**Kick-off: spot welding robot for body shops**

Car-body plants are replacing robots that can't carry today's welding guns across a full body side. We will build a large six-axis floor robot, delivered with its spot welding gun and the gun's cables and hoses. Plan for 3,000 a year. It is a mid-priced product: buyers compare prices, but a stopped line costs them more than the robot.

**Work**
- Reach 2.55 m from the vertical axis to the wrist centre.
- Payload 235 kg, gun included, with its centre 300 mm out from the tool flange.
- At least 300 degrees of turn about the base.
- Main axes at least 80 degrees/s, wrist axes at least 100.
- Repeatability 0.1 mm at the flange.
- Gun: 4 kN squeeze, 9 kA at 10% duty, at least 70 mm opening.
- Three-shift work.

**Site**
- Stands on plant concrete. The fixed base, with its sockets, stays within 1.4 x 1.25 m.
- Whole delivery, with the gun and all that it stands on, at most 2.2 t, for the plants' hoists.
- 5 to 50 °C, with weld spatter, dust and washing. The drives are to be sealed to IP67.

**Connections that are fixed**
- Tool flange to ISO 9409-1 with a 160 mm hole circle and M12 threads.
- 400 V three-phase through our existing control cabinet; mean draw 2.7 kW.
- Weld inverter supply of 500 V, 150 A.
- Cooling water at 4 l/min and 3 bar.

**Safety and service**
- Every axis holds its load when the power fails.
- A fitter can free one axis at a time by hand, but only with the cabinet's service key.
- A gun can be changed without teaching all the weld points again.

Processes, suppliers and layout are open. Please come back with a concept, the load on each axis and an honest list of weak spots.

## Design

**What the payload does to the shoulder**

I start with the arm stretched forward. The payload's centre then lies 2.55 + 0.2 + 0.3 = 3.05 m from axis 1, if I allow 200 mm from wrist centre to flange. Axis 2 stands 320 mm in front of axis 1, so the payload alone loads it with 235 x 9.81 x 2.73 = 6.3 kN m. The arm's own weight adds about 7, an estimate, which makes 13.3 kN m.

A bare drive would need a motor of 13,300 / (220 x 0.88) = 69 N m and a reducer to match. A counterweight giving 7.4 kN m on a 0.6 m lever weighs 1,260 kg, which breaks the 2.2 t limit. So a spring balancer pulls on the lower arm. It swings in two ears of the frame and acts on a 200 mm crank, with its dead centre at the upright arm.

Three nested springs, of 26, 21 and 16 mm wire, give about 91 N/mm together. They pull 19 kN with the arm upright and 38 kN at 85 degrees forward, where the lever is 195 mm: 7.4 kN m. That leaves axis 2 with 5.9. Half way forward the spring helps less, and my rough sum rises to 6.5 kN m. By a sum of the pieces the robot is a tenth over its budget, and an arm as much heavier needs about 7.0. A 36 N m motor would give 36 x 220 x 0.88 = 6.97, which is too thin. Motor 2 therefore has 40 N m and gives 40 x 220 x 0.88 = 7.74 kN m, a tenth more than the heavier arm needs. The controller holds its peak at 16 kN m instead of 2.3 x 7.74 = 17.8, so that gearbox 1 is tilted less.

The outer wire reaches 8FD/πd³ = 680 MPa, or about 770 with its curvature. Over the full stroke it swings up from 380, so fatigue has to be worked out for the working cycle, and spring life needs a test.

**Six drives**

Each motor's torque times ratio times 0.88 must beat the weight, and its speed must stay under 4,000 rpm.

- Axis 1 carries no weight moment, only inertia: about 3,600 kg m² at full reach. Its 27 N m motor at 185:1 gives 4.4 kN m, and 10.1 at 2.3 times overload, which reaches 100 degrees/s in about 0.6 s. Its reducer has two rows of taper rollers rated for 30 kN m of tilt; I estimate 26.6 in a loaded start.
- Axis 3 needs about 5.4 kN m. It has the same motor as axis 2, which could give 6.7 at 190:1 and is held to 6.0, the reducer's limit.
- Axis 4 needs 1.15 kN m for the payload on its 0.5 m lever, and about 1.25 with the wrist. A 26 N m motor at 59:1 gives 1.35.
- Axis 5 needs about 1.2 and gets 1.4, at 149:1.
- Axis 6 has 640 N m, which holds the payload 278 mm off its axis.

Five axes use bought cycloidal reducers with their own main bearings, because they combine little play with high overload. Axis 4 must leave a way through its middle, so two spur stages turn a hollow arm tube in taper roller bearings. Their play is about 0.0004 rad, or 0.08 mm at the flange with the wrist bent. That is most of the 0.1 mm allowed, so two eccentric rings under the countershaft set it from outside. At the drive's peak the flanks see about 1,400 MPa with the load shared between teeth. This calls for case-hardened 16MnCr5, and it remains a weak spot.

I could put motors 5 and 6 behind the elbow, with concentric shafts. That would take 14 kg off the wrist and save less than 0.2 kN m at axis 2, but it adds bevel gears and their play. The motors stay in the wrist.

**Castings**

The links need stiffness, bearing bores and closed rooms for oil. Welding many plates and bosses 3,000 times a year loses to sand casting. Aluminium has 0.4 times the stiffness of iron and 0.38 times the density, so an equally stiff wall saves almost nothing. The links are therefore ductile iron, with cored rooms, mostly 1.5 degrees of draft and 3 mm of stock on machined faces. The arm tube's weakest ring lies just behind its front bearing, 120 mm over a 92 mm bore: about 3.8 kN m gives 34 MPa at rest.

The gear and wrist covers, the cable duct and the gun's yoke and body are cast aluminium. Brackets and the connector box are laser-cut sheet, bent where needed, and the cable guide behind the elbow is moulded PC-ABS. Shafts without teeth are turned from 42CrMo4.

**Fourteen lines through a turning joint**

Eight motor and signal cables and six weld, signal and water lines must pass axis 1. A motor on the axis would block them. It stands beside it instead and drives a centre gear round a fixed tube, whose acetal liner leaves 94 mm clear.

The motor harness then runs inside the lower arm and the arm tube. Split clamps hold it on each side of axes 1 to 4 and ahead of axis 5, so the plugs of motors 1 to 5 take no twist; beyond axis 5 only motor 6's rubber gland holds its cables, so a clamp on the tilt housing has to be added. Above axis 1 the weld lines stay outside, where they can be changed quickly, with connectors at the elbow and a 70 mm conduit to the gun.

**The gun**

The bought servo actuator is rated at 4.5 kN. The lower arm of the C is a copper tube, 64 mm outside with a 16 mm water way. With 150 mm from electrode to tube axis it sees 677 N m / 25,600 mm³ = 26 MPa in bending. At 10 kA and 10% duty the flexible shunt carries 3,160 A rms through 630 mm², or 5 A/mm². A laminate disc and screw bushes keep weld current out of the wrist. Dowels at the joints from flange to gun arm bring the electrode back to its place after a change.

**Stops, brakes and building it**

Every motor has a spring brake. The closest case is axis 4: 32 x 59 = 1.9 kN m against 1.25. Six buttons free the brakes singly, on a rail that the service key arms. A steel pin stops axis 1; polyurethane buffers stand at the ends of axes 2, 3 and 5. At full speed the arm brings 0.5 x 3,600 x 1.75² = 5.5 kJ and would bend the pin aside, so a buffered stop has to be worked out for axis 1. The other buffers are sized for weight and drive torque only. On axis 2 the payload alone brings 0.5 x 235 x (2.73 x 1.57)² = 2.2 kJ, so their size and stroke must be worked out for full speed too.

The turntable is built first: gearbox 1 goes into the frame with sixteen M12 screws and onto the base with twelve M16. It is set on its floor plates, and eight M24 screws hold it. At an estimated 45 kN m emergency stop the worst of them gains 45 x 0.4 / 0.64 = 28 kN. Most of that tilt also passes through gearbox 1, beyond its rated 30 kN m, so its limit for rare shocks has to be confirmed. Unless the maker allows it, the stop must be softened to 30 kN m, which takes the arm further. Drives, lower arm, balancer, upper arm, wrist and gun follow. The balancer is closed in a press, and two service screws hold its piston while it is hung or removed. The lids of motors 1 to 4 are reached from outside, those of motors 5 and 6 under covers. Axis 6's oil plug lies behind the gun's adapter; the others are open to a key. Gauge-pin holes restore the zero of axes 1 to 5.

**Verdicts**

Axis 1's buffered stop, the cable clamp on the tilt housing and the anchors aren't in the model below yet. The stop holds up its release, and so do the buffers of axes 2, 3 and 5, the grip of axis 4's large wheel and gearbox 1's unconfirmed limit for rare shocks.

- Reach: met, 2.551 m with axis 2 at its 85 degree limit.
- Payload: torque met by calculation on axes 1, 5 and 6. Axis 4 has only about 7% in hand, and axes 2 and 3 about 10%. These three margins rest on my estimates of the arm's weight, so they aren't shown until the arm is weighed and the torques are tested.
- Turn: missed for now. The pin leaves 340 degrees, but it can't stop the arm at full speed. The buffered stop may have 20 at each end, about 100 mm at the pin, and must be worked out to take the 5.5 kJ there. Cable life under that twist is to be tested.
- Speed: met, 90 degrees/s or more on main axes and 120 or more at the wrist. Axis 6's motor runs fastest, at 3,830 rpm.
- Repeatability: to be tested.
- Gun: force met, 4.5 kN; opening met, 78 mm. Current: to be tested, because the bus bar and the electrodes' cap ends are narrower than the shunt and run hotter.
- Floor space: met, 1.24 x 1.11 m without the mating plugs.
- Mass: met. The budget is 1,310 + 430 + 110 = 1,850 kg, but a sum of the pieces comes nearer 1,980, so it must be weighed.
- Flange and supplies: met at the connections. The water's pressure loss through the gun is to be tested, and the cabinet needs a seventh drive for the gun.
- Holding without power: met by calculation, except on axis 4, where the large wheel's grip has still to be worked out. Keyed release: to be tested with the cabinet.
- Gun change: dowelled; its repeatability is to be tested.
- Mean power, IP67, temperature range and three-shift life: to be tested.
- Price: not costed.

Some limits stay open. The large wheel of axis 4 relies on its press fit at the peak, as its key is too short to carry the torque alone. If it slipped, the brake couldn't hold the gun, so the grip at the least interference has to be worked out before release, and each wheel is to be proved on its shaft, before the shaft is fitted, beyond 26 x 2.3 x 141 / 14 = 600 N m. Axes 4 and 6 have no hard stop, only the controller's. Within its ranges the gun can strike the arm or the floor, so the robot's program must prevent that. The concrete anchors remain to be designed for each site, against the 45 kN m stop.

design.py (build123d, millimetres) builds the pieces and their assembly, and ends with product, the parts list, where each made piece names the folder of its shop programs. Its other words: bodies: what moves as one, the first standing still; joins: how the copies of a body hold; joints: a tree, each at 0 in the pose drawn; stops: copies that meet at the end of a range; loops: pins that close a linkage; couples: gears, screws, belts and cables; springs: their two ends; cables: drawn only; order: each copy with the way it comes from, and how far; show: about six seconds of the product at work; stands: false if it is held, hung or bolted down; mounted: what a wall, door or bench holds; yearly: how many are made in a year; spec: the ratings, loads, sizes and flows of such a product; drives: what moves each axis; tools: tool points with their payload; tolerances: datums, sizes and fits that matter, by piece. Part 1 of 7:

FILE: design.py
"""Six-axis floor robot, 2.55 m reach and 235 kg payload, with a spot welding gun and its dress pack."""
import math
from functools import cache
from typing import NamedTuple

from build123d import *


X, Y, Z = Vector(1, 0, 0), Vector(0, 1, 0), Vector(0, 0, 1)
CUT = Mode.SUBTRACT

# ISO 4762 cap screws: pitch, clearance hole, head, counterbore, key
METRIC = {4: (0.7, 4.5, 7, 8, 3), 5: (0.8, 5.5, 8.5, 10, 4), 6: (1, 6.6, 10, 12, 5), 8: (1.25, 9, 13, 16, 6), 10: (1.5, 11, 16, 18, 8),
          12: (1.75, 13.5, 18, 20, 10), 16: (2, 17.5, 24, 28, 14), 20: (2.5, 22, 30, 40, 17), 24: (3, 26, 36, 48, 19)}
STOCK = 3  # machining stock on castings
DRAFT = 1.5  # degrees, on the walls of castings
PRESS = 0.05  # interference of a press fit up to 35 across, on the diameter
SNUG = 0.02  # interference of a bearing's ring on its ground journal, and of a pin in its reamed hole
HUB_PRESS = 0.03  # interference of a pinion on its motor's shaft, and of a bore round a bearing's ring that turns
SHIM = 1  # as drawn; its thickness is chosen at assembly
PLAY = 0.06  # clearance of a pilot or running fit, off the shaft
BACKLASH = 0.05  # of each gear, in modules
CLINCH = {4: (5.4, 7.9, 2), 5: (6.4, 8.7, 2), 6: (8.7, 11, 4)}  # self-clinching nuts: hole, body, height
SLIP = 0.05  # clearance of a dowel in the piece that it locates
GAUGE_PIN = 10  # service pins of this size set the zero of axes 1 to 5
TAPER = 1 / 10  # of the electrodes' seats, on the diameter


def press(d):
    """The interference of a turned shaft in an H7 bore: twice what the two sizes stray."""
    return round(0.019 * d ** (1 / 3), 2)


# ---------------------------------------------------------------- kinds of feature
class Seat(NamedTuple):
    """Round faces, recesses or bores with their floors at points, open toward way."""
    points: list
    way: Vector
    d: float
    height: float
    hole: float = 0  # diameter that is open before the cut
    lead: float = 0  # lead-in chamfer of a fitting bore


class Pad(NamedTuple):
    """A flat face within an outline, at a level on an axis; height is signed and points to the open side."""
    axis: str
    shape: list
    level: float
    height: float
    band: float = 1000  # width of the rim, where the middle is open


class Holes(NamedTuple):
    """Drilled holes with their mouths at points; tapped thread deep, or reamed."""
    points: list
    way: Vector
    d: float
    depth: float
    thread: float = 0
    pitch: float = 0
    ream: bool = False


class Bolts(NamedTuple):
    """A set of cap screws. points lie on the joint face, way points to the heads."""
    points: list
    way: Vector
    d: int
    length: int
    grip: float
    washer: float = 0  # thickness of a captive washer
    sealing: bool = False  # the washer is a bonded seal

    @property
    def heads(self):
        return [Vector(p) + self.way * self.grip for p in self.points]

    def moved(self, place):
        return self._replace(points=[point(place, p) for p in self.points], way=heading(place, self.way))

    def clear(self):
        return Holes(self.heads, self.way, METRIC[self.d][1], self.grip + 1)

    def clear_from_joint(self):
        return Holes(self.points, -self.way, METRIC[self.d][1], self.grip + 1)

    def sunk(self, height):
        return Seat(self.heads, self.way, METRIC[self.d][3], height)

    def tapped(self, wall=0):
        pitch = METRIC[self.d][0]
        thread = math.ceil((wall or self.length - self.grip - self.washer) + 2 * pitch)
        return Holes(self.points, self.way, self.d, thread + math.ceil(2 * pitch), thread, pitch)


class Dowels(NamedTuple):
    """A set of dowels. points lie on the face that they are pressed into, way points out of it."""
    points: list
    way: Vector
    d: int = 10
    length: int = 24
    sunk: int = 12

    def moved(self, place):
        return self._replace(points=[point(place, p) for p in self.points], way=heading(place, self.way))

    def tight(self):
        return Holes(self.points, self.way, self.d - SNUG, self.sunk + 1, ream=True)

    def drilled(self, way):
        """Holes for spring pins, on this side of the face (1) or beyond it (-1)."""
        return Holes(self.points, self.way * way, self.d, self.length / 2 + 2)

    def slip(self, wall=0):
        return Holes(self.points, -self.way, self.d + SLIP, (wall or self.length - self.sunk) + 2, ream=True)


class Cone(NamedTuple):
    """Taper sockets with their mouths, d across, at points."""
    points: list
    way: Vector
    d: float
    depth: float


class Saddle(NamedTuple):
    """A clamp of two halves, which its screws draw shut on a rubber grommet; its bore runs along y."""
    length: int
    width: int
    height: int
    bore: int
    bolts: Bolts


class Socket(NamedTuple):
    """A bulkhead connector: sizes across and along of its flange, its housing, the insert behind the plate and its four screws."""
    flange: tuple
    housing: tuple
    insert: tuple
    pattern: tuple
    screw: int

    @property
    def bolts(self):
        return Bolts(spots("z", 0, [(u * self.pattern[0] / 2, v * self.pattern[1] / 2) for u in (-1, 1) for v in (-1, 1)]), Z, self.screw, 12, 5)


class Gear(NamedTuple):
    module: float
    teeth: int
    shift: float = 0
    pressure: int = 20
    backlash: float = BACKLASH

    @property
    def radius(self):
        return self.module * self.teeth / 2

    @property
    def outside(self):
        return self.module * (self.teeth + 2 + 2 * self.shift)


class Shaft(NamedTuple):
    """A turned piece along z from 0: steps of (diameter, length) outside and inside. cones give the end diameter of the steps that taper."""
    outside: list
    inside: list = []
    chamfer: float = 0.5
    cones: dict = {}

    @property
    def length(self):
        return sum(length for d, length in self.outside)


class Motor(NamedTuple):
    """AC servo motor: flange face at z = 0, body along +z, shaft along -z, glands toward -y."""
    side: int
    length: int
    flange: int
    pilot: int
    circle: int
    screw: tuple
    shaft: tuple
    key: int
    torque: int
    brake: int
    kg: float
    amps: int  # that its drive, cable and plug carry at the peak
    cable: int  # diameter of its power cable

    def bolts(self, place):
        return Bolts(ring("z", 0, self.circle, 4, 45), Z, *self.screw, self.flange).moved(place)

    @property
    def lid(self):
        return LID_T * self.side / 170

    @property
    def lid_bolts(self):
        grip = 5 * math.floor(self.lid / 5 - 0.8)
        return Bolts(ring("z", self.length - self.lid, 0.89 * self.side, 4, 45), Z, 4, grip + 10, grip)


class Reducer(NamedTuple):
    """Cycloidal reducer with its own main bearings and lip seal: output face at z = 0, motor side along +z."""
    carrier: int
    nose: int
    flange: int
    spigot: int
    levels: tuple  # flange from, flange to, rear end
    input: int
    ratio: float
    torque: int  # at the axis's mean speed, half of its greatest
    tilting: int  # moment that its main bearings carry
    kg: float
    tail: int = 0  # by which the carrier stands out behind the case


class Bearing(NamedTuple):
    name: str
    bore: int
    outside: int
    width: int


def xyz(axis, u, v, level):
    """The point (u, v) of a drawing square to an axis: (y, z) for x, (x, z) for y, (x, y) for z."""
    return Vector({"x": (level, u, v), "y": (u, level, v), "z": (u, v, level)}[axis])


def polar(radius, angle, centre=(0, 0)):
    return centre[0] + radius * math.cos(math.radians(angle)), centre[1] + radius * math.sin(math.radians(angle))


def bearing_of(a, b):
    return math.degrees(math.atan2(b[1] - a[1], b[0] - a[0]))


def spots(axis, level, places):
    return [xyz(axis, u, v, level) for u, v in places]


def ring(axis, level, circle, count, start=0, centre=(0, 0)):
    return spots(axis, level, [polar(circle / 2, start + 360 * k / count, centre) for k in range(count)])


def point(place, p):
    return (place * Pos(Vector(p))).position


def heading(place, way):
    return point(place, way) - place.position


def facing(at, way, across=None):
    """A place with its z along way and its x along across."""
    return Plane(origin=at, z_dir=way, x_dir=across).location


def rounded(*corners):
    """An outline, as a chain of circles (u, v, r), from corners (u, v, radius) in counter-clockwise order."""
    circles = []
    for before, (u, v, r), after in zip(corners[-1:] + corners, corners, corners[1:] + corners[:1]):
        come, go = bearing_of(before, (u, v)), bearing_of((u, v), after)
        turn = (go - come + 180) % 360 - 180
        r = math.copysign(r, turn)
        circles.append((*polar(r / math.cos(math.radians(turn / 2)), come + turn / 2 + 90, (u, v)), r))
    return circles


def oblong(u0, u1, v0, v1, r):
    return rounded((u0, v0, r), (u1, v0, r), (u1, v1, r), (u0, v1, r))


def centred(across, along, r):
    return oblong(-across / 2, across / 2, -along / 2, along / 2, r)


def square(side, r, centre=(0, 0), angle=0):
    return rounded(*[(*polar(side / math.sqrt(2), angle + 45 + 90 * k, centre), r) for k in range(4)])


def inset(shape, by):
    return [(u, v, r - by) for u, v, r in shape]


def bend_rule(t):
    """Inside radius and k factor: thin sheet bends round one thickness, plate round two."""
    return (t, 0.38) if t < 6 else (2 * t, 0.43)


def bend_centre(angle, t):
    radius = bend_rule(t)[0]
    return t + radius if angle > 0 else -radius


def folds(bends, t):
    """Where each leg of a sheet lies after the bends (x of the bend line, angle)."""
    legs = [Location()]
    for x, angle in bends:
        half, pivot = bend_allowance(angle, t) / 2, bend_centre(angle, t)
        legs.append(legs[-1] * Pos(x - half, 0, pivot) * Rot(0, -angle, 0) * Pos(-x - half, 0, -pivot))
    return legs


def bend_allowance(angle, t):
    radius, k = bend_rule(t)
    return math.radians(abs(angle)) * (radius + k * t)


# ---------------------------------------------------------------- axes and links; the arm points to -x
SHOULDER_AT = (-320, 780)  # axis 2 from axis 1 and the base's underside
LOWER_ARM_LENGTH = 1075
ELBOW_OFFSET = 200
FOREARM_LENGTH = 1142.5
WRIST_LENGTH = 200
POSE = {1: -67, 2: -54, 3: 54, 4: 0, 5: 83, 6: -65}
RANGE = {1: (-170, 170), 2: (-65, 85), 3: (-180, 70), 4: (-300, 300), 5: (-120, 120), 6: (-360, 360)}
SPEED = {1: 100, 2: 90, 3: 90, 4: 170, 5: 120, 6: 190}
PAYLOAD_KG = 235  # all that hangs on the flange; the gun takes 110 of it

BED_PLATE, BED_T = 1110, 20
FLOOR_PLATE, FLOOR_T = 1080, 25
SPACER_T = 24
BASE_LEVEL = BED_T + FLOOR_T + SPACER_T

FRAME = Pos(0, 0, BASE_LEVEL)
BASE = FRAME * Rot(0, 0, -POSE[1])
SHOULDER = Pos(xyz("y", *SHOULDER_AT, 0))  # within the frame
LOWER = FRAME * SHOULDER * Rot(0, -POSE[2], 0)
UPPER = LOWER * Pos(0, 0, LOWER_ARM_LENGTH) * Rot(0, -POSE[3], 0) * Pos(0, 0, ELBOW_OFFSET)
FOREARM = UPPER * Rot(-POSE[4], 0, 0)
WRIST = FOREARM * Pos(-FOREARM_LENGTH, 0, 0)
TILT = WRIST * Rot(0, 90 - POSE[5], 0)
TOOL = TILT * Pos(0, 0, -WRIST_LENGTH) * Rot(0, 0, -POSE[6])
ELBOW_AT = (0, -ELBOW_OFFSET)  # axis 3 within the arm housing

# ---------------------------------------------------------------- drives
MOTOR = {1: Motor(170, 228, 14, 130, 200, (10, 30), (28, 60), 8, 27, 32, 19, 50, 12),
         2: Motor(170, 315, 14, 130, 200, (10, 30), (32, 58), 10, 40, 60, 27, 70, 14),
         4: Motor(150, 255, 14, 110, 165, (10, 30), (24, 50), 0, 26, 32, 17, 50, 12),
         5: Motor(126, 205, 10, 95, 145, (8, 20), (19, 72), 6, 11, 16, 9, 20, 8),
         6: Motor(100, 165, 8, 80, 115, (6, 16), (16, 40), 5, 6, 8, 5, 12, 7)}
MOTOR[3] = MOTOR[2]
LID_T, LID_WALL = 46, 4  # of the largest motors
SIGNAL_D = 6  # cable for a motor's resolver and brake
CABLE_WAY = 110  # bore through gearbox 1
REDUCER = {1: Reducer(340, 380, 436, 370, (27, 114, 134), CABLE_WAY + 30, 38.5, 5000, 30000, 108),
           2: Reducer(290, 340, 395, 340, (30, 65, 130), 50, 220, 7900, 15000, 85),
           3: Reducer(240, 284, 330, 284, (30, 58, 92), 50, 190, 6000, 11000, 57, tail=28),
           5: Reducer(150, 186, 226, 180, (56, 76, 86), 32, 41, 1400, 2500, 15),
           6: Reducer(146, 176, 216, 170, (32, 54, 72), 28, 121, 700, 2000, 11)}
# Gearbox 1 carries the robot on two rows of taper rollers, back to back, whose lines of pressure meet the axis 357 apart.
# A full-load start at full reach tilts it with 26.6 kN m: 75 kN on a row that is rated for 320
MAIN_ROLLER, MAIN_ROLLERS = (18, 24), 52  # diameter and length; count in a row
MAIN_ROWS = [(34, -40), (106, 40)]  # level, lean
# Axis 4 has wide 25 degree teeth: at the drive's peak their flanks bear 1380 and 1410 MPa. Its play is set to 1.3 minutes of arc, 0.08 at the flange.
GEAR = {"pinion 1": Gear(3, 20), "centre gear": Gear(3, 96),
        "pinion 4": Gear(1.5, 14, 0.3, 25, 0.03), "wheel 4": Gear(1.5, 141, -0.3, 25, 0.03),
        "countershaft": Gear(3, 14, 0.3, 25, 0.005), "tube gear": Gear(3, 82, -0.3, 25, 0.005),
        "pinion 5": Gear(2, 22), "idler": Gear(2, 89), "wheel 5": Gear(2, 80)}
BEARING = {"Tube front bearing": Bearing("taper roller bearing 32926", 130, 180, 32),
           "Tube rear bearing": Bearing("taper roller bearing 32924", 120, 165, 29),
           "Idler bearing": Bearing("cylindrical roller bearing NUP2205", 25, 52, 18),
           "Wrist support bearing": Bearing("sealed deep groove ball bearing 61914-2RS", 70, 100, 16),
           "Eye bearing": Bearing("spherical roller bearing 22308", 40, 90, 33)}
# The countershaft's two bearings come apart: each ring is pressed home on the bench, and the rings go together with the shaft. The ribs of the inner rings locate it.
COUNTER_BEARING = Bearing("cylindrical roller bearing NJ205", 25, 52, 15)
COUNTER_TRACK, COUNTER_RIBS = 31.5, (34.7, 43.8)  # diameter of the inner raceway; of the inner and the outer ring's ribs
COUNTER_ROLLER, COUNTER_ROLLERS = (7.5, 9), 13  # diameter and length; count
NEEDLE_BEARING = {"Trunnion bearing outer ring": Bearing("sealed needle roller bearing RNA4910-2RS", 58, 72, 22),
                  "Pinion bearing": Bearing("needle roller bearing NK17/16", 17, 25, 16)}
SEAL = {"Cable tube seal": (CABLE_WAY, CABLE_WAY + 20, 12), "Arm tube seal": (160, 185, 10), "Sleeve seal": (65, 85, 10), "Eye inner seal": (55, 90, 8), "Eye outer seal": (55, 80, 8)}
RECESS = 6  # depth of the pilot recess that takes a reducer's carrier
O_RING, GROOVE_DEPTH, GROOVE_WIDTH = 3, 2.4, 4  # squeezed by 20%
SEAL_LEAD = 1.5
PLUG_RING_T = 1.5  # DIN 7603 ring under each oil plug


def centres(a, b):
    return GEAR[a].radius + GEAR[b].radius


# ---------------------------------------------------------------- clamp blocks for the dress pack, the motor harness and its wrist branch
CLAMP = Saddle(130, 36, 76, 62, Bolts(spots("z", 0, [(-53, 0), (53, 0)]), Z, 8, 55, 47))
SADDLE = Saddle(84, 24, 52, 42, Bolts(spots("z", 0, [(-34, 0), (34, 0)]), Z, 6, 40, 32))
SMALL_SADDLE = Saddle(58, 20, 27, 22, Bolts(spots("z", 0, [(-23, 0), (23, 0)]), Z, 5, 25, 17))
GRIP = 0.95  # a grommet's or gland's hole, as a share of its cable
SQUEEZE = 1  # by which a grommet is larger than its clamp's bore

# ---------------------------------------------------------------- base (x to the rear, z from its underside)
BASE_SKIRT = 18
BASE_TOP = 222
BASE_PROFILE = [(0, BASE_SKIRT), (314, BASE_SKIRT), (310, 152, 14), (222, 194, 30), (196, 205, 12), (195, BASE_TOP + STOCK), (0, BASE_TOP + STOCK)]
BASE_ROOM = [(0, -10), (300, -10), (296, 142, 8), (222, 177, 20), (70, 177), (70, 240), (0, 240)]
FOOT = oblong(160, 360, 160, 360, 14)
FOOT_TOP = 48
BUTTRESS = rounded((162, 162, 8), (312, 162, 8), (162, 312, 8))
BUTTRESS_TOP = 150
GUSSET = rounded((250, 30, 4), (354, 30, 4), (352, 58, 8), (304, 142, 8), (250, 142, 4))
FOOT_SPOTS = [polar(400, 90 * k + a) for k in range(4) for a in (37.5, 52.5)]
JACK_SPOTS = [(sx * a, sy * 325) for sx in (1, -1) for sy in (1, -1) for a in (297, 335)]
FRONT_BLOCK = oblong(-352, -240, -52, 52, 10)
FRONT_ROOM, FRONT_ROOF = oblong(-336, -224, -36, 36, 10), 172  # cores the block out from inside
DECK_LUGS = [a + side for side in (0, 180) for a in (60, 75, 90, 105, 120)] + [135, 150, 210, 225]
TUNNEL = (470, 150, 158)  # rear end, half width, top
TUNNEL_ROOM = oblong(-130, 130, BASE_SKIRT, 120, 16)
TUNNEL_SEAL_X = (330, 348)
BASE_CLAMP_AT = facing((385, -33, BASE_SKIRT), Z, Y)
BASE_SADDLE_AT = facing((440, 58, BASE_SKIRT), Z, Y)
BASE_PAD_AT = facing(xyz("z", *polar(268, -163), 172), Vector(*polar(0.48, -163), 1), Vector(*polar(1, -73), 0))
ZERO_1_AT = (0, -285, 186)  # a gauge pin here meets the one in the frame's ring port
STOP_PIN_AT = (286, 0, 140)
STOP_PIN = Shaft([(40 + press(40), 55), (40, 120)], chamfer=1)
SPACER = Shaft([(86, SPACER_T)], [(26, SPACER_T)], 1)
FOOT_DOWEL_OFFSET = 27  # from the screw toward axis 1; two dowels locate the base on the floor plate
FOOT_DOWEL_SPOTS = [polar(FOOT_DOWEL_OFFSET, bearing_of(spot, (0, 0)), spot) for spot in FOOT_SPOTS[::4]]
BOX_T = 3
BOX_HEIGHT = 160
GASKET_T, GASKET_GAP = 3, 2  # foam under lids and covers, free and squeezed
BOX_WALL_Z = (GASKET_GAP, BOX_HEIGHT - GASKET_GAP)
BOX_SIDE_LENGTH = 316
BOX_SIDE_BENDS = [(62, 60), (148, -60), (282, -90)]
BOX_SIDE_AT = [facing((412, -side * TUNNEL[1], BOX_HEIGHT / 2), -side * Y, X) for side in (1, -1)]
BOX_FLANGE = folds(BOX_SIDE_BENDS, BOX_T)[-1]
BOX_END = point(BOX_SIDE_AT[0] * BOX_FLANGE, (0, 0, BOX_T)).X
BOX_LID = rounded((345, -158, 8), (472, -158, 20), (512, -234, 10), (664, -234, 6), (664, 234, 6), (512, 234, 10), (472, 158, 20), (345, 158, 8))
BOX_LID_SPOTS = [(u, v) for u in (365, 455) for v in (-140, 140)]
BOX_PILLARS = [(u, v) for u in (530, 630) for v in (-206, 206)] + [(638, 40)]  # they tie the lid to the floor
BOX_DRAINS = [(u, v) for u in (560, 600) for v in (-180, -140)]  # under the water's compartment
PARTITION_AT = facing((0, -101, 0), -Y, X)  # between water and current
PARTITION = rounded((352, 19, 2), (472, 19, 2), (472, BOX_WALL_Z[0], 2), (679, BOX_WALL_Z[0], 2), (679, BOX_WALL_Z[1], 2), (352, BOX_WALL_Z[1], 2))
PARTITION_BENDS = [(BOX_END - 2 * BOX_T + bend_allowance(90, BOX_T) / 2, -90)]
CONNECTOR_PLATE = oblong(-226, 226, *BOX_WALL_Z, 2)
SIGNAL_SOCKET = Socket((44, 114), (42, 92), (34, 82), (32, 103), 4)  # size 16B
POWER_SOCKET = Socket((90, 124), (82, 94), (74, 82), (65, 110), 5)  # size 32B, for eight modules
WELD_SOCKET, WELD_SOCKET_POLES = Socket((56, 134), (50, 108), (42, 98), (40, 122), 5), (0, 32, -32)
SOCKETS = {"weld": (WELD_SOCKET, -44), "gun": (SIGNAL_SOCKET, 14), "signals": (SIGNAL_SOCKET, 66), "motors": (POWER_SOCKET, 142)}  # with their y
SOCKET_AT = {name: facing((BOX_END + BOX_T, y, BOX_HEIGHT / 2), X, Y) for name, (socket, y) in SOCKETS.items()}
SOCKET_DEPTH = 24
UNION_AT = [facing((BOX_END + BOX_T, -150, z), X, Y) for z in (52, 108)]  # water out and back
UNION_NUT, UNION_THREAD, UNION_HOSE = (24, 30, 6), 16, 22  # M24 x 1.5; its length; where the hose ends
UNION_PORT, UNION_HEAD, UNION_PORT_FLOOR = (20.955, 1.814), 24, 8  # G1/2, ISO 228
EARTH_AT = Pos(400, 114, 140)  # on a lug under the lid

# ---------------------------------------------------------------- axis 1 and frame
REDUCER_1_AT = Pos(0, 0, BASE_TOP - RECESS)
COLLAR_POCKETS, POCKET_DEPTH = 24, 29
CABLE_TUBE = Shaft([(CABLE_WAY + press(CABLE_WAY), 58), (CABLE_WAY, 154)], [(CABLE_WAY - 8, 212)], 1)
CABLE_LINER = Shaft([(CABLE_WAY - 8.3, 186), (CABLE_WAY - 7.91, 30), (CABLE_WAY + 2, 5)], [(CABLE_WAY - 16, 221)], 1.5)  # keeps the cables off the steel
CENTRE_GEAR = Shaft([(GEAR["centre gear"].outside, 26)], [(CABLE_WAY + 20, 26)])
PINION_1 = Shaft([(GEAR["pinion 1"].outside, 30), (44, 18)], [(MOTOR[1].shaft[0] - HUB_PRESS, 48)])
GEAR_1_LEVEL = 375
MOTOR_1_ANGLE = -53
MOTOR_1_SPOT = polar(centres("pinion 1", "centre gear"), MOTOR_1_ANGLE)
MOTOR_PAD_TOP = 435
DECK_TOP = 422
FRAME_PARTING = 341  # the rim, the motor pad and the cradle are widest here
TURNTABLE = [(0, 297), (248.8, 297, 5), (250, 344.4, 6), (234, 353, 10), (180, DECK_TOP, 30), (0, DECK_TOP)]
GEAR_ROOM = [(0, 280), (216.5, 280), (215, 327), (182, 327), (181, 356, 6), (161, 380), (160, 406, 6), (CABLE_WAY / 2 - 2, 406), (CABLE_WAY / 2 - 2, 440), (0, 440)]
MOTOR_PAD = rounded((-18, -116, 12), (96, -274, 12), (248, -186, 280), (286, -48, 14), (120, 15, 12))
CHEEK = [(*SHOULDER_AT, 240), (-402, 505, 92), (-325, 440, 104), (-262, 352, 28), (-150, 360, 20), (-112, 866, 20)]
CHEEK_Y, CHEEK_EDGE = (-25, 80), 12
CHEEK_POCKET = rounded((-462, 490, 30), (-392, 388, 40), (-300, 356, 20), (-262, 410, 20), (-262, 556, 100), (-478, 556, 16))
CHEEK_CORE = [(-290, 388, 16), (-198, 390, 16), (-168, 450, 16), (-139, 655, 14), (*SHOULDER_AT, -202), (-501, 655, 14), (-436, 500, 20)]
SHOULDER_CONE = [(0, -20), (186, -20), (186, -25), (170, -25, 12), (163, -84, 14), (112, -116, 20), (0, -116)]
SHOULDER_ROOM = [(0, 90), (167, 90), (165, 56), (174, 56), (174, 46), (186, 38, 6), (186, 8, 6), (150, -5), (147, -74, 10), (104, -100, 10), (61, -100), (61, -170), (0, -170)]
MOTOR_2_FACE = -150
LOCK_LUG = rounded((-450, 940, 8), (-330, 940, 8), (-330, 1016, 8), (-438, 1010, 10))
LOCK_SPOT = (-395, 990)
LOCK_BOSS_Y = 126  # the frame's boss reaches to 4 short of the arm's, so that the service screw works in shear
ZERO_2_SPOT = (-294, 990)
ARROW_PAD = rounded((-42, 0, 2), (-26, -13, 2), (26, -13, 2), (42, 0, 2), (26, 13, 2), (-26, 13, 2))
GUSSET_BOSS = (-98, 504)
SHOULDER_WEBS = [[(-428, 690, 14), (-418, 530, 14)], [(-226, 690, 14), (-250, 596, 14)]]  # from the shoulder's cone down to the board box
EDGE_RIB = [(-116, 858, 7), (-131, 606, 7)]
FRAME_SADDLE_AT = facing((-69, 20, 510), X, Y)
SADDLE_STANDOFF = 30  # keeps the cast pad clear of the tools that bore axis 1
SADDLE_STANDOFF_AT = [FRAME_SADDLE_AT * Pos(p - Z * SADDLE_STANDOFF) for p in SADDLE.bolts.points]
BOARD_BOX = rounded((-440, 478, 24), (-382, 396, 60), (-322, 346, 24), (-178, 368, 24), (-134, 428, 24), (-124, 596, 24), (-282, 598, 30), (-440, 520, 24))
BOARD_BOX_Y = (-145, -85)  # rim, floor
BOARD_COVER_T = 3
MEMBRANE_T, MEMBRANE_GAP = 1, 0.8  # silicone over the buttons, free and squeezed
BOARD_COVER_FACE = BOARD_BOX_Y[0] - GASKET_GAP - BOARD_COVER_T
BUTTON_HEIGHT, BUTTON_GAP = 13, 1  # above the board, below the membrane
BOARD_COVER_SPOTS = [(-428, 500), (-318, 358), (-185, 379), (-142, 520), (-278, 586)]
BUTTON_SPOT = (-320, 490)
BUTTON_SLOT, BUTTON_GUARD = (94, 10), (132, 40)
BOARD_T, STANDOFF = 2, 40
BRAKE_BOARD, MEASURING_BOARD = (124, 52), (124, 66)
BOARD_AT = {"brake": facing(xyz("y", *BUTTON_SPOT, BOARD_COVER_FACE + BUTTON_GAP + BUTTON_HEIGHT + BOARD_T), -Y, X),
            "measuring": facing((-262, BOARD_BOX_Y[1] - STANDOFF, 428), -Y, X)}
BATTERY_AT = facing((-208, BOARD_BOX_Y[1], 548), -Y, X)
BOARD_CABLE_HOLE = (-190, 485, 22)
SIDE_GUSSET = rounded((-140, 400, 4), (-10, 400, 4), (-20, 436, 4), (-108, 548, 8), (-140, 548, 4))
CRADLE_BEAM = rounded((150, -110, 30), (322, -180, 30), (358, -60, 60), (304, 160, 200), (300, 490, 24), (180, 490, 24), (150, 300, 200), (40, 215, 30))
DECK_EDGE = 7
CRADLE_Z = (FRAME_PARTING - DECK_EDGE, 420)  # a closed box from ear to ear: the balancer twists it with 5 kN m
CRADLE_ROOM_Z, CRADLE_SAND_HOLE = (356, 402), (240, 440)
CRADLE_POCKET = rounded((228, -126, 10), (310, -158, 14), (338, -62, 14), (256, -62, 10))
OIL_SPOTS_2 = [polar(137, 88, SHOULDER_AT), polar(132, 140, SHOULDER_AT), polar(140, -90, SHOULDER_AT)]
OIL_FACE_2 = -108
OIL_PORT_1 = facing(xyz("z", *polar(206, -82), 398), Vector(*polar(1, -82), 0.75))
RING_PORT = facing(xyz("z", *polar(258, -99), 316), Vector(*polar(1, -99), 0))
BASE_PORT = facing(xyz("z", *polar(236, -176), 206), Vector(*polar(1, -176), 0), Vector(*polar(1, -86), 0))  # within the base
DRAIN_SPOT = polar(112, -176)  # oil hole in gearbox 1's carrier
STOP_2_RADIUS, STOP_2_Y = 236, 151
BUFFER, BUFFER_BACK = (40, 60, 36), 6  # polyurethane block on a steel back: 9 MPa under the arm's weight
STOP_LUG = (75, 268)  # length behind the buffer, outer radius: 140 MPa with the drive's peak added
# The front lug stands on the cheek's face. The rear one lies beyond the cheek, so it has a foot that runs down the cheek's edge
STOP_LUGS = [rounded((-120, -30, 5), (20, -30, 5), (20, 30, 5), (CHEEK_Y[1] - STOP_2_Y, 30, 4), (CHEEK_Y[1] - STOP_2_Y, 64, 2), (-172, 64, 5)), oblong(-90, 20, -30, 30, 5)]

# ---------------------------------------------------------------- balancer (x to the rear from its trunnions)
BALANCER_Y = 245
BALANCER_PIVOT = (321, 628)  # within the frame
CRANK = 200  # dead centre lies at the upright lower arm
CRANK_SPOT = polar(CRANK, bearing_of(SHOULDER_AT, BALANCER_PIVOT))
EYE_POINT = point(LOWER, xyz("y", *CRANK_SPOT, BALANCER_Y))
PIVOT_POINT = point(FRAME, xyz("y", *BALANCER_PIVOT, BALANCER_Y))
BALANCER = Pos(PIVOT_POINT) * Rot(0, -bearing_of((EYE_POINT.X, EYE_POINT.Z), (PIVOT_POINT.X, PIVOT_POINT.Z)), 0)
EYE_X = -(PIVOT_POINT - EYE_POINT).length
DRAWN_OUT = -EYE_X - (math.dist(SHOULDER_AT, BALANCER_PIVOT) - CRANK)
STROKE = 216
EAR = [(*BALANCER_PIVOT, 57), (214, 452, 14), (218, 404, 12), (286, 404, 12), (412, 446, -108)]
EAR_Y = (175, 235)  # from the balancer's middle
BARREL = [(0, -358), (62, -358), (66, -352), (152, -352, 45), (156, 70, 200), (166, 124), (0, 124)]
BARREL_ROOM = [(0, -380), (24, -380), (24, -326), (142, -326, 6), (144, 170), (0, 170)]
BARREL_FRONT, SPRING_SEAT, BARREL_END = -355, -326, 150
BALANCER_FLANGE = rounded(*[(*polar(200, 45 * k), 60) for k in range(8)])
BALANCER_COVER_T = 25
TRUNNION_FACE = 173
TRUNNION_RING = (58, 50, 22)  # the needle bearing's inner ring
TRUNNION_END = TRUNNION_FACE - TRUNNION_RING[2]
TRUNNION_BORE, TRUNNION_SEAT = 60, 213  # the ear passes the shaft with its ring on; the shaft's flange is screwed down under the cap
TRUNNION_SHAFT = Shaft([(TRUNNION_RING[1] + SNUG, TRUNNION_RING[2]), (TRUNNION_BORE - PLAY / 2, TRUNNION_SEAT - TRUNNION_FACE), (90, 8)], chamfer=1)
THRUST_WASHER, END_PLAY = (48, 28, 1.5), 0.2  # between each shaft's end and the housing
THRUST_FLOOR = TRUNNION_END - END_PLAY - THRUST_WASHER[2]
EAR_CAP = Shaft([(94 + press(94), 5)])  # drilled and pulled, and renewed, when the balancer is changed
EYE = [(0, 0, 58), (86, -20, 12), (86, 20, 12)]
EYE_WIDTH, EYE_SHANK = 50, 98
EYE_LOCK = 41  # from the shank's end to the set screws that bear on the rod's plain tip
FORK_FACE_Y = (BALANCER_Y - 31, BALANCER_Y + 32)  # the inner spacer lies on its face, which places the eye and backs its bearing while the pin is pressed in
FORK_PAD_D, FORK_PAD_T = 58, 2  # a faced pad round the pin on each cast cheek
FORK_SLOT_Y = (FORK_FACE_Y[0] - FORK_PAD_T, FORK_FACE_Y[1] + FORK_PAD_T)
EYE_PIN = Shaft([(40 + SNUG, 100), (40 + press(40), 36), (76, 8)], chamfer=1)
EYE_SPACER = Shaft([(55, 14.5)], [(40, 14.5)])  # the eye's seals run on it
GREASE_AT = [facing((0, 0, side * EYE[0][2]), side * Z) for side in (1, -1)]  # in the eye
ROD = Shaft([(32, 10), (36, 32), (33, 4), (50 - PLAY, 459), (42, 4), (45, 45)], chamfer=1.5)  # M36 x 2 into the eye, M45 x 2 into the piston
ROD_BORE, ROD_BUSH = (22, 275), (23, 25)  # diameter, depth
ROD_IN_EYE = 46
ROD_LOCK_AT = [facing((EYE_SHANK - EYE_LOCK, side * (ROD.outside[0][0] / 2 + 8), 0), side * Y) for side in (-1, 1)]
ROD_X = EYE_X + EYE_SHANK - ROD_IN_EYE
PISTON = Shaft([(70, 19), (134, 6), (174, 5), (224, 5), (280, 14)], [(45, 49)], 1)  # a step centres each spring
PISTON_X = ROD_X + ROD.length - PISTON.length
# Over the whole stroke the springs' shear stress runs from 380 to 760 MPa; at 85 degrees they are 20 and more short of solid.
SPRING = {"outer": (26, 278, 6.5), "middle": (21, 218, 8.5), "inner": (16, 168, 11)}  # wire, outside, active coils
SPRING_LENGTH = {name: PISTON_X + sum(length for d, length in PISTON.outside[:-1 - k]) - SPRING_SEAT for k, name in enumerate(SPRING)}
SPRING_FREE = {"outer": 670, "middle": 665, "inner": 660}  # the set pulls 19 kN with the lower arm upright, and 38 kN (7.4 kN m) at 85 degrees
GUIDE_RING = (55, 50, 25)  # dry-running bush, with its sizes as pressed in
JACK_CIRCLE = 144  # two M16 holes under the lid: service screws in them hold the piston while the balancer is hung or taken down
GUIDE_ROD = Shaft([(20 - PLAY, 282), (20 + PRESS, 22)], chamfer=1)
BALANCER_LID = Shaft([(100 - PLAY, 12), (204, 10), (128, 10)], chamfer=1)

# ---------------------------------------------------------------- lower arm (z from axis 2 to axis 3)
LOWER_ARM = [(0, 0, 178), (700, 360, -600), (-830, 900, 1004), (2, LOWER_ARM_LENGTH, 162), (158, 290, 400)]
LOWER_ARM_Y = (180, 250, 340)  # inner face, parting, outer face
LOWER_WALL = 12
HUB_2_Y, HUB_3_Y, HUB_T = 145, 178, 35
HUB_OPENINGS = [[(0, 0, 152), (-45, 170, 75)], [(0, LOWER_ARM_LENGTH, 132), (0, 900, 70)]]
ARM_WINDOW = rounded((-98, 420, 22), (-34, 412, 22), (-28, 500, 22), (-92, 506, 22))
ARM_BOSSES = [(x, z) for x in (-135, 15) for z in (382, 537)]
STOP_RIB = (91, 133)  # angles of its ends
STOP_LUG_Y = 130
ARM_ARROW_AT = facing((-90, LOWER_ARM_Y[0], 307), -Y, X)
ARM_CLAMP_AT = [facing((x, LOWER_ARM_Y[2] + 6, z), Y, X) for x, z in ((-55, 420), (-25, 700))]
HARNESS_CLAMP = Saddle(76, SADDLE.width, 56, SADDLE.bore, Bolts(spots("z", 0, [(-29, 0), (29, 0)]), -Z, 6, 55, LOWER_WALL))
HARNESS_CLAMP_AT = [facing((x, LOWER_ARM_Y[2] - LOWER_WALL, z), -Y, X) for x, z in ((-45, 300), (-15, 780))]  # inside the arm
ARM_LOCK_SPOT, ARM_ZERO_SPOT = ((u - SHOULDER_AT[0], v - SHOULDER_AT[1]) for u, v in (LOCK_SPOT, ZERO_2_SPOT))
ZERO_3_RADIUS = 186

# ---------------------------------------------------------------- arm housing (x along axis 4, z = 0 on it)
NOSE_X, CASE_FRONT, CASE_FLOOR, CASE_SEAM, COVER_BACK = -296, 62, 103, 140, 216
ARM_BARREL = [(0, NOSE_X - STOCK), (103, NOSE_X - STOCK), (119, -235, 80), (112, -110, 200), (112, 70), (0, 70)]
ARM_ROOM = [(0, -320), (84, -320), (84, -160), (70, -110), (70, 120), (0, 120)]
CAGE_ROOM = (154, 6)  # behind the rear bearing's cup
GEAR_CASE = rounded((-298, -112, 28), (40, -158, 60), (150, -70, 60), (150, 70, 60), (40, 168, 60), (-150, 190, 30), (-298, 92, 28))
GEAR_COVER_BACK = rounded((-284, -78, 16), (36, -132, 50), (134, -60, 50), (134, 60, 50), (34, 142, 50), (-144, 164, 20), (-286, 72, 16))
GEAR_COVER_SPOTS = [(-280, -94), (-130, -118), (45, -135), (132, -55), (132, 55), (35, 150), (-56, 162), (-270, 88)]
GEAR_COVER_DOWELS = [(-282, -10), (-10, 156)]
MOTOR_4_SPOT = (-200, -38)
COUNTER_ANGLE = bearing_of((0, 0), MOTOR_4_SPOT) - math.degrees(math.acos(
    (centres("countershaft", "tube gear") ** 2 + math.hypot(*MOTOR_4_SPOT) ** 2 - centres("pinion 4", "wheel 4") ** 2)
    / (2 * centres("countershaft", "tube gear") * math.hypot(*MOTOR_4_SPOT))))
COUNTER_SPOT = polar(centres("countershaft", "tube gear"), COUNTER_ANGLE)
COUNTER_X = CASE_FLOOR - 15
COUNTERSHAFT = Shaft([(25 + SNUG, 15), (32, 2), (GEAR["countershaft"].outside, 59), (35 + PRESS, 25), (25 + SNUG, 15 + SHIM)])
# Both of its bearings sit in closed eccentric rings, whose stems come out through the walls. With the cover on and a gauge at the wrist, both stems are turned
# alike by their flats (10 degrees change the play at the tube gear by 0.03), and their nuts then draw the rings onto the walls
ECCENTRIC_SEAT, THROW = 64, 0.2
ECCENTRIC_STEM, ECCENTRIC_FLOOR, ECCENTRIC_WALL = 19, 6, 5
ECCENTRIC_NUT = (16, 24, 8)  # ISO 8675 M16 x 1.5
ECCENTRIC_GROOVE = ECCENTRIC_SEAT - 2 * GROOVE_DEPTH
ECCENTRIC = Shaft([(16, ECCENTRIC_STEM - 3), (13.75, 3), (ECCENTRIC_SEAT - 0.1, 2), (ECCENTRIC_GROOVE, GROOVE_WIDTH), (ECCENTRIC_SEAT - 0.01, 14)])
THROW_ANGLE = COUNTER_ANGLE + 90
ECCENTRIC_SPOT = polar(-THROW, THROW_ANGLE, COUNTER_SPOT)
ECCENTRIC_AT = [facing(xyz("x", *ECCENTRIC_SPOT, x - way * ECCENTRIC_FLOOR), way * X, xyz("x", *polar(1, THROW_ANGLE), 0))
                for x, way in ((COUNTER_X, 1), (COUNTER_X + COUNTERSHAFT.length, -1))]
COVER_BOSS_X = 191
WHEEL_4_X = COUNTER_X + sum(length for d, length in COUNTERSHAFT.outside[:3])
WHEEL_4 = Shaft([(GEAR["wheel 4"].outside, 25)], [(35, 25)])
PINION_4_X = 74
PINION_4 = Shaft([(40, 54), (28, 12), (18, 22), (GEAR["pinion 4"].outside, 28), (17, 17)])  # its tip runs in a bearing in the cover
PINION_4_PIN = 22  # cross pin, from the hub's end
# The tube gear's bore is ground with the gear held by its teeth. Warmed to 80 C, it shrinks onto the rear bearing's journal, and so runs true
TUBE_GEAR = Shaft([(138, 3 - SHIM), (GEAR["tube gear"].outside, 56)], [(120 - SNUG, 11 - SHIM), (68, 19), (196, 29)])
SLEEVE_X = 84
SLEEVE = Shaft([(65 + press(65), 30), (65, 108)], [(56, 138)], 1)
ELBOW_PLATE = [(*ELBOW_AT, 182), (96, -75, 40), (-205, -62, 42)]
ELBOW_CORE = [(-208, -66, 16), (-178, -150, 12), (*ELBOW_AT, -168), (-112, -58, 10)]
ELBOW_ROOM = [(0, 130), (139, 130), (137.5, 62), (100, 36, 8), (61, 36), (61, -10), (0, -10)]
ELBOW_Y, ELBOW_EDGE = (15, 120), 12
MOTOR_3_FACE = 5
OIL_SPOTS_3 = [polar(138, a, ELBOW_AT) for a in (-42, 175)]
STOP_3_SPOT, STOP_3_Y = polar(274, 90 - sum(RANGE[3]) / 2, ELBOW_AT), 176
STOP_POST = Shaft([(50 + press(50), 70), (56, 70)], chamfer=1)  # core of the elbow's buffer: 300 MPa at the drive's peak
STOP_SLEEVE = (80, 55, 70)
ZERO_4_WAY = xyz("x", *polar(1, 135), 0)
ZERO_4_AT = facing(ZERO_4_WAY * 126 - X * 256, ZERO_4_WAY, X)
SIDE_BOSS_AT = facing(xyz("x", *polar(124, 146), -165), xyz("x", *polar(1, 146), 0))
ELBOW_SADDLE_AT = facing(xyz("x", *polar(122, 55), -205), xyz("x", *polar(1, 55), 0), -X)
CABLE_BRACKET_AT, CABLE_BRACKET_T = facing((0, -256, 0), -Y, X), 6
CABLE_BRACKET = rounded((178, -216, 3), (202, -216, 3), (202, -119, 3), (166, -119, 3), (166, -138, 3), (178, -138, 3))
BRACKET_SADDLE_AT = CABLE_BRACKET_AT * facing((190, -183, CABLE_BRACKET_T), Z, -Y)
OIL_SPOTS_4 = [(-128, 120), (-170, -30)]  # in the gear cover
CABLE_GUIDE = [(0, 322), (70, 322, 8), (114, 290, 10), (118, COVER_BACK), (0, COVER_BACK)]
CABLE_GUIDE_ROOM = [(0, 319), (69, 319, 5), (111.1, 288.4, 7), (115.1, COVER_BACK - 2), (0, COVER_BACK - 2)]
CABLE_GUIDE_EARS = [polar(128, a) for a in (55, 130, 205)]

# ---------------------------------------------------------------- arm tube (in the arm housing's coordinates)
WRIST_JOINT = 478  # from the wrist centre
TUBE_FRONT, TUBE_END, TUBE_FLANGE_T = WRIST_JOINT - FOREARM_LENGTH, 114, 22
TUBE_SHOULDER = -282
TUBE_GEAR_RING = ring("x", TUBE_END, 94, 15, COUNTER_ANGLE)
TUBE_GEAR_PINS = Dowels(TUBE_GEAR_RING[::3], X, 12, 36, 18)
WRIST_RADIUS, WRIST_STEP = 100, 22.5  # of the wrist's screws
WRIST_DOWEL = Dowels(spots("x", TUBE_FRONT, [polar(WRIST_RADIUS, WRIST_STEP / 2)]), X)  # clocks the wrist on the tube
TUBE_BLANK = [(0, TUBE_FRONT - STOCK), (112, TUBE_FRONT - STOCK), (112, -639.5), (86, -639.5), (86, -600), (90, -330, 100), (90, -300), (83, -300),
              (83, -279), (68, -279), (68, -240), (63, -230), (63, TUBE_END + STOCK), (0, TUBE_END + STOCK)]
TUBE_TURNED = [(59, TUBE_END), (60.01, TUBE_END - 1), (60.01, -230), (64, -246), (65.01, -248), (65.01, TUBE_SHOULDER), (78.5, TUBE_SHOULDER), (80, -285), (80, -303), (94, -303)]
TUBE_ROOM = [(0, -690), (70, -690), (74, -345, 30), (46, -305, 20), (46, 45, 10), (28, 66), (28, 140), (0, 140)]
DUCT_Y = (-88, -122)
DUCT = oblong(-696, -308, -37, 37, 20)
DUCT_SPOTS = [(x, z) for x in (-614, -342) for z in (-20, 20)]
TUBE_WINDOW = oblong(-480, -372, -20, 20, 18)
DUCT_SADDLE_AT = facing((-520, DUCT_Y[0], 0), -Y, Z)
HOSE_SUPPORT_AT = facing((-560, 90, 0), Y, X)

# ---------------------------------------------------------------- wrist (x to the rear from the wrist centre)
THROAT, FORK_Y = 186, 110
CABLE_CHEEK_Y, CABLE_COVER_TOP = -125, -166
GEAR_CHEEK_Y, GEAR_COVER_TOP = 132, 198
WRIST_ROWS = [(THROAT, 113, 98, 26), (250, 113, 106, 34), (340, 112, 107, 52), (400, 106, 103, 80), (445, 101, 101, 98)]  # x, half width, half height, corner
SIDE_COVER = [(-78, 0, 56), (0, 0, 92), (250, 300, 408), (330, -42, 60), (415, -8, 30), (415, 8, 30), (330, 42, 60), (250, -300, 408), (0, 0, 92)]
SIDE_COVER_CROWN = [(-8, 0, 36), (24, 0, 54), (220, 300, 358), (296, -34, 22), (322, -6, 16), (322, 6, 16), (296, 34, 22), (220, -300, 358), (24, 0, 54)]
SIDE_COVER_RISE = [(0, 0), (0.03, 0.3), (0.22, 0.62), (0.6, 0.86), (1, 1)]  # share of the way to the crown, share of the height
SIDE_COVER_SPOTS = [(-108, 0), (120, 78), (120, -78), (382, 38), (382, -38)]
MOTOR_5_X = centres("wheel 5", "idler") + centres("idler", "pinion 5")
IDLER_X = centres("wheel 5", "idler")
MOTOR_5_FACE, GEAR_5_Y = 112, 166
MOTOR_5_ROOM = rounded(*[(MOTOR_5_X + u * 80, v * 80, 52 if u > 0 else 24) for u, v in ((-1, -1), (1, -1), (1, 1), (-1, 1))])  # its rear corners follow the round end of the gear cheek
GEAR_CHEEK = [(0, 0, 135), (MOTOR_5_X, 0, 100)]
GEAR_CHEEK_SPOTS = ([polar(126, a) for a in (85, 123, 161, 199, 237, 275)] + [polar(91, a, (MOTOR_5_X, 0)) for a in (-82, -28, 28, 82)]
                    + [(x, side * z) for x, z in ((105, 113), (200, 101)) for side in (1, -1)])
PINION_5 = Shaft([(GEAR["pinion 5"].outside, 20)], [(MOTOR[5].shaft[0] - HUB_PRESS, 20)])
IDLER = Shaft([(GEAR["idler"].outside, 18)], [(52 - HUB_PRESS, 18)])
WHEEL_5 = Shaft([(GEAR["wheel 5"].outside, 18)], [(25, 18)])  # it covers the carrier's screws, so it slides onto its key after them, and a circlip holds it
WHEEL_5_KEY = 8  # DIN 6885 B: square-ended, so that it bears over the whole hub
CIRCLIP_END = [(23.9, 1.3), (25, 2.4)]  # groove for DIN 471 25 x 1.2, and the shaft's end
IDLER_AXLE = Shaft([(40 + press(40), 19), (48, 26), (32, 8), (25 + SNUG, 18), *CIRCLIP_END], chamfer=0.6)
TRUNNION = Shaft([(68 + press(68), 31), (70 + SNUG, 22), (78, 4)], [(44, 57)])
SUPPORT_Y = -129
ZERO_5_RADIUS = 68  # under the side cover
WRIST_SADDLE_AT = facing((160, CABLE_CHEEK_Y, 0), -Y, Z)
WRIST_OIL_PORT = facing((78, GEAR_COVER_TOP - 1, 78), Y)
# Two polyurethane pads on a nose in the fork's throat meet flat lugs of the tilt housing squarely. The payload's weight presses them with 4 MPa;
# with the drive's peak added it is 16 MPa, and they give 2 degrees. The throat's edges are cut back, so that the flange is free for 6
STOP_5 = RANGE[5][1] + 1.5
STOP_5_LUG = (110, 100)  # its face from axis 6, its middle from axis 5
WRIST_BUFFER, WRIST_BUFFER_BACK = (30, 90, 20), 130
THROAT_RELIEF = rounded((THROAT - 6, 64, 1), (THROAT + 30, 112, 1), (THROAT - 6, 112, 1))

# ---------------------------------------------------------------- tilt housing (z from the wrist centre, away from the tool) and tool flange
TILT_BODY = oblong(-76, 76, -92, 82, 24)
TILT_TOP, MOTOR_6_FACE, DRUM_FACE = 88, -80, -118  # the rim lies above motor 6 and gearbox 5's boss, so that the cap has a land all round
TILT_DRUM = [(0, DRUM_FACE - STOCK), (108, DRUM_FACE - STOCK), (108, -84, 8), (74, -52), (0, -52)]
TILT_ROOM = rounded((-61, -77, 26), (61, -77, 26), (61, 57, 33), (-61, 57, 33))
TILT_CAP_SPOTS = [(x, y) for x in (-68, 68) for y in (-56, 44)]
TILT_GASKET_T, TILT_GASKET_GAP = 1, 0.8  # free and squeezed
TILT_CAP = oblong(-76, 76, -92, 78, 24)
TILT_CAP_RIM, TILT_CAP_TOP = TILT_TOP + TILT_GASKET_GAP, 108
FLANGE_FACE = -172  # reducer 6's output
TOOL_FLANGE = Shaft([(200, 25), (166, 7)], [(100, 8), (18, 20), (146, 4)], 1)  # ISO 9409-1-160-11-M12
FLANGE_CIRCLE = 160

POINTER_AT, POINTER_T = facing((0, -105, 0), -Y, X), 1.5  # on a flat of gearbox 6's case, over the zero mark on the flange
POINTER = rounded((-28, -120, 2), (0, -176, 2), (28, -120, 2))
POINTER_PINS = Dowels(spots("z", 0, [(-21, -124), (21, -124)]), Z, 3, 8, 8 - POINTER_T).moved(POINTER_AT)
CASE_DOWEL = Dowels([Vector(98, 0, DRUM_FACE)], -Z, 6, 20, 10)  # clocks gearbox 6's case, and with it the pointer
FLANGE_OIL_PORT = facing((0, 0, TOOL_FLANGE.inside[0][1]), -Z)

# ---------------------------------------------------------------- welding gun (z from the tool flange)
ADAPTER_LENGTH = 160
# A disc, and a bush round each screw, keep the weld current out of the wrist.
DISC_T = 12
DISC = Shaft([(120 - 2 * PLAY, 6), (204, DISC_T)], [(80, DISC_T - 1), (120, 7)], 1)
SCREW_BUSH = Shaft([(30, 3), (15.8, 26)])
SCREW_BUSH_HOLE = Holes([(0, 0, 0)], -Z, 12.5, SCREW_BUSH.length + 1)
ADAPTER_END = DISC_T - ADAPTER_LENGTH
ADAPTER = Shaft([(120 - 2 * PLAY, 6), (204, 16), (184, 108), (196, 24), (100 - 2 * PLAY, 6)], [(80, 160)], 1)
YOKE = oblong(-168, 104, -112, 112, 48)
YOKE_Z = (-200, -ADAPTER_LENGTH)
GUN_HALF, GUN_PLATE_T, GUN_LEG_T = 76, 12, 20
GUN_LEG = rounded((-157, -516, 6), (33, -516, 6), (60, YOKE_Z[0], 2), (-150, YOKE_Z[0], 2))
GUN_LEG_WINDOW = rounded((-80, -448, 10), (-14, -446, 10), (5, -243, 10), (-58, -243, 10))
GUN_LEG_FLUTES = [rounded((-180, -372, 11), (-114, -372, 11), (-118, -240, 11), (-180, -240, 11)), rounded((-86, -476, 11), (0, -476, 11), (14, -238, 11), (-68, -238, 11))]
FLUTE_DEPTH = 2  # they leave a rib on each side of the window, on both faces
GUN_PLATE = rounded((-166, -852, 6), (54, -852, 6), (48, -452, 6), (-88, -452, 12), (-88, -345, 6), (-160, -345, 6))
GUN_PLATE_HOLE = (-58, -640, 42)
GUN_PLATE_GRID = [(x, z) for x in range(-118, 40, 28) for z in (-538, -566, -706, -734)] + [(x, z) for x in (-120, 22) for z in (-622, -650, -678, -790)]
GUN_BODY = rounded((-196, -352, 10), (-206, -800, 16), (-346, -800, 8), (-344, -880, 30), (-338, -942, 12), (-236, -1010, 20), (-100, -996, 12),
                   (-100, -950, 10), (-160, -940, 14), (-128, -860, 20), (-128, -352, 10))
GUN_CORE = rounded((-148, -740, 8), (-188, -740, 8), (-188, -820, 12), (-254, -820, 12), (-254, -960, 12), (-230, -982, 12), (-178, -954, 12), (-148, -860, 12))
GUN_SPINE = oblong(-190, -130, -856, -354, 10)
GUN_GUSSET = rounded((-356, -816, 10), (-336, -872, 10), (-180, -846, 10), (-180, -696, 10), (-268, -668, 10))
GUN_EYE_AT = facing((-194, 0, -371), -X, Y)
ELECTRODE_X, ACTUATOR_FACE = -302, -770
GUN_ARM_D, GUN_ARM_WALL, GUN_ARM_BEND, GUN_ARM_LEAN = 64, 24, 130, 25
GUN_ARM_START = Vector(-211, 0, -994)
GUN_ARM_WAY = xyz("y", *polar(1, GUN_ARM_LEAN - 90), 0)
GUN_ARM_FEEDS = (112, 132, 66)
GUN_ARM_SOCKET = 70
GUN_ARM_FIT = GUN_ARM_D - 0.1  # drawn tube, at the middle of h11
GUN_SOCKET_AT = facing(GUN_ARM_START, GUN_ARM_WAY, Y)
# Four screws draw a copper cap onto the arm with 100 kN. The cap leads the current to the bus bar, past the casting
CAP_HALF, CAP_START, CAP_GAP = 58, 6, 2
CAP_SPOTS = {side: [(side * 46, s) for s in (20, 56)] for side in (-1, 1)}
GUN_ARM_FOOT = (GUN_ARM_START + GUN_ARM_WAY * GUN_ARM_FEEDS[0]).Z - GUN_ARM_BEND * (1 + math.sin(math.radians(GUN_ARM_LEAN))) - GUN_ARM_FEEDS[1]
GUN_ARM_END = (GUN_ARM_START + GUN_ARM_WAY * GUN_ARM_FEEDS[0]).X - GUN_ARM_BEND * math.cos(math.radians(GUN_ARM_LEAN)) - GUN_ARM_FEEDS[2]
ARM_PLUG = Shaft([(GUN_ARM_D - 2 * GUN_ARM_WALL - 0.2, 16)])  # closes each end of the water way
RAM_D, RAM_END = 40, -990
COOLING_LOOP_SPOT, COOLING_LOOP_HALF = (ELECTRODE_X - 18, -530), 52  # a hose over the actuator's head joins the two sides of its jacket
# The ram runs in two bushes in one bore of the body's nose. They take the electrode's side load off the actuator, which centres itself on them
RAM_BUSH, RAM_WIPER = (44, RAM_D, 40), (RAM_D, 50, 7)
NOSE_END = -914
RAM_BUSH_AT = [facing((ELECTRODE_X, 0, z - way * RAM_BUSH[2]), way * Z) for z, way in ((ACTUATOR_FACE - 2, 1), (NOSE_END + RAM_WIPER[2] + 1, -1))]
# The holder's spigot is pressed into a bush in the ram, and pinned: 90 MPa under a tenth of the weld force from the side.
INSULATOR = Shaft([(RAM_D, 4), (28 + press(28), 48)], [(24, 52)])  # keeps the moving electrode off the ram and the gun's body
HOLDER = Shaft([(RAM_D, 96), (24 + PRESS, 48)])
HOLDER_PIN, HOLDER_PIN_Z = Shaft([(10, RAM_D - 2)], chamfer=0.3), RAM_END + 26
HOLDER_AT = Pos(ELECTRODE_X, 0, RAM_END - INSULATOR.outside[0][1] - HOLDER.outside[0][1])
HOLDER_FLATS = (-13, -15)  # x for the shunt, y for the water fittings
SHANK_TAPER, CAP_TAPER = (19, 22, 3), (15, 9, 2)  # ISO 1089 and ISO 5821: gauge diameter, length in the socket, gap to the shoulder
ELECTRODE_BORE, FEED_TUBE_D, FEED_TUBE_WALL, CAP_LENGTH = 10, 6, 0.5, 22
ELECTRODE_SOCKET, SOCKET_HOLE = Shaft([(30, 2), (24.8, 47)]), 25  # soldered across the arm's bore; it parts flow from return
ELECTRODE_SEAT = GUN_ARM_FOOT + 34


def electrode(d, length):
    """A shank with a taper at each end."""
    (foot, collar), (tip, neck) = ([gauge + SNUG + TAPER * z for z in (-seated, gap)] for gauge, seated, gap in (SHANK_TAPER, CAP_TAPER))
    return Shaft([(foot, sum(SHANK_TAPER[1:])), (d, length), (neck, sum(CAP_TAPER[1:]))], cones={0: collar, 2: tip})
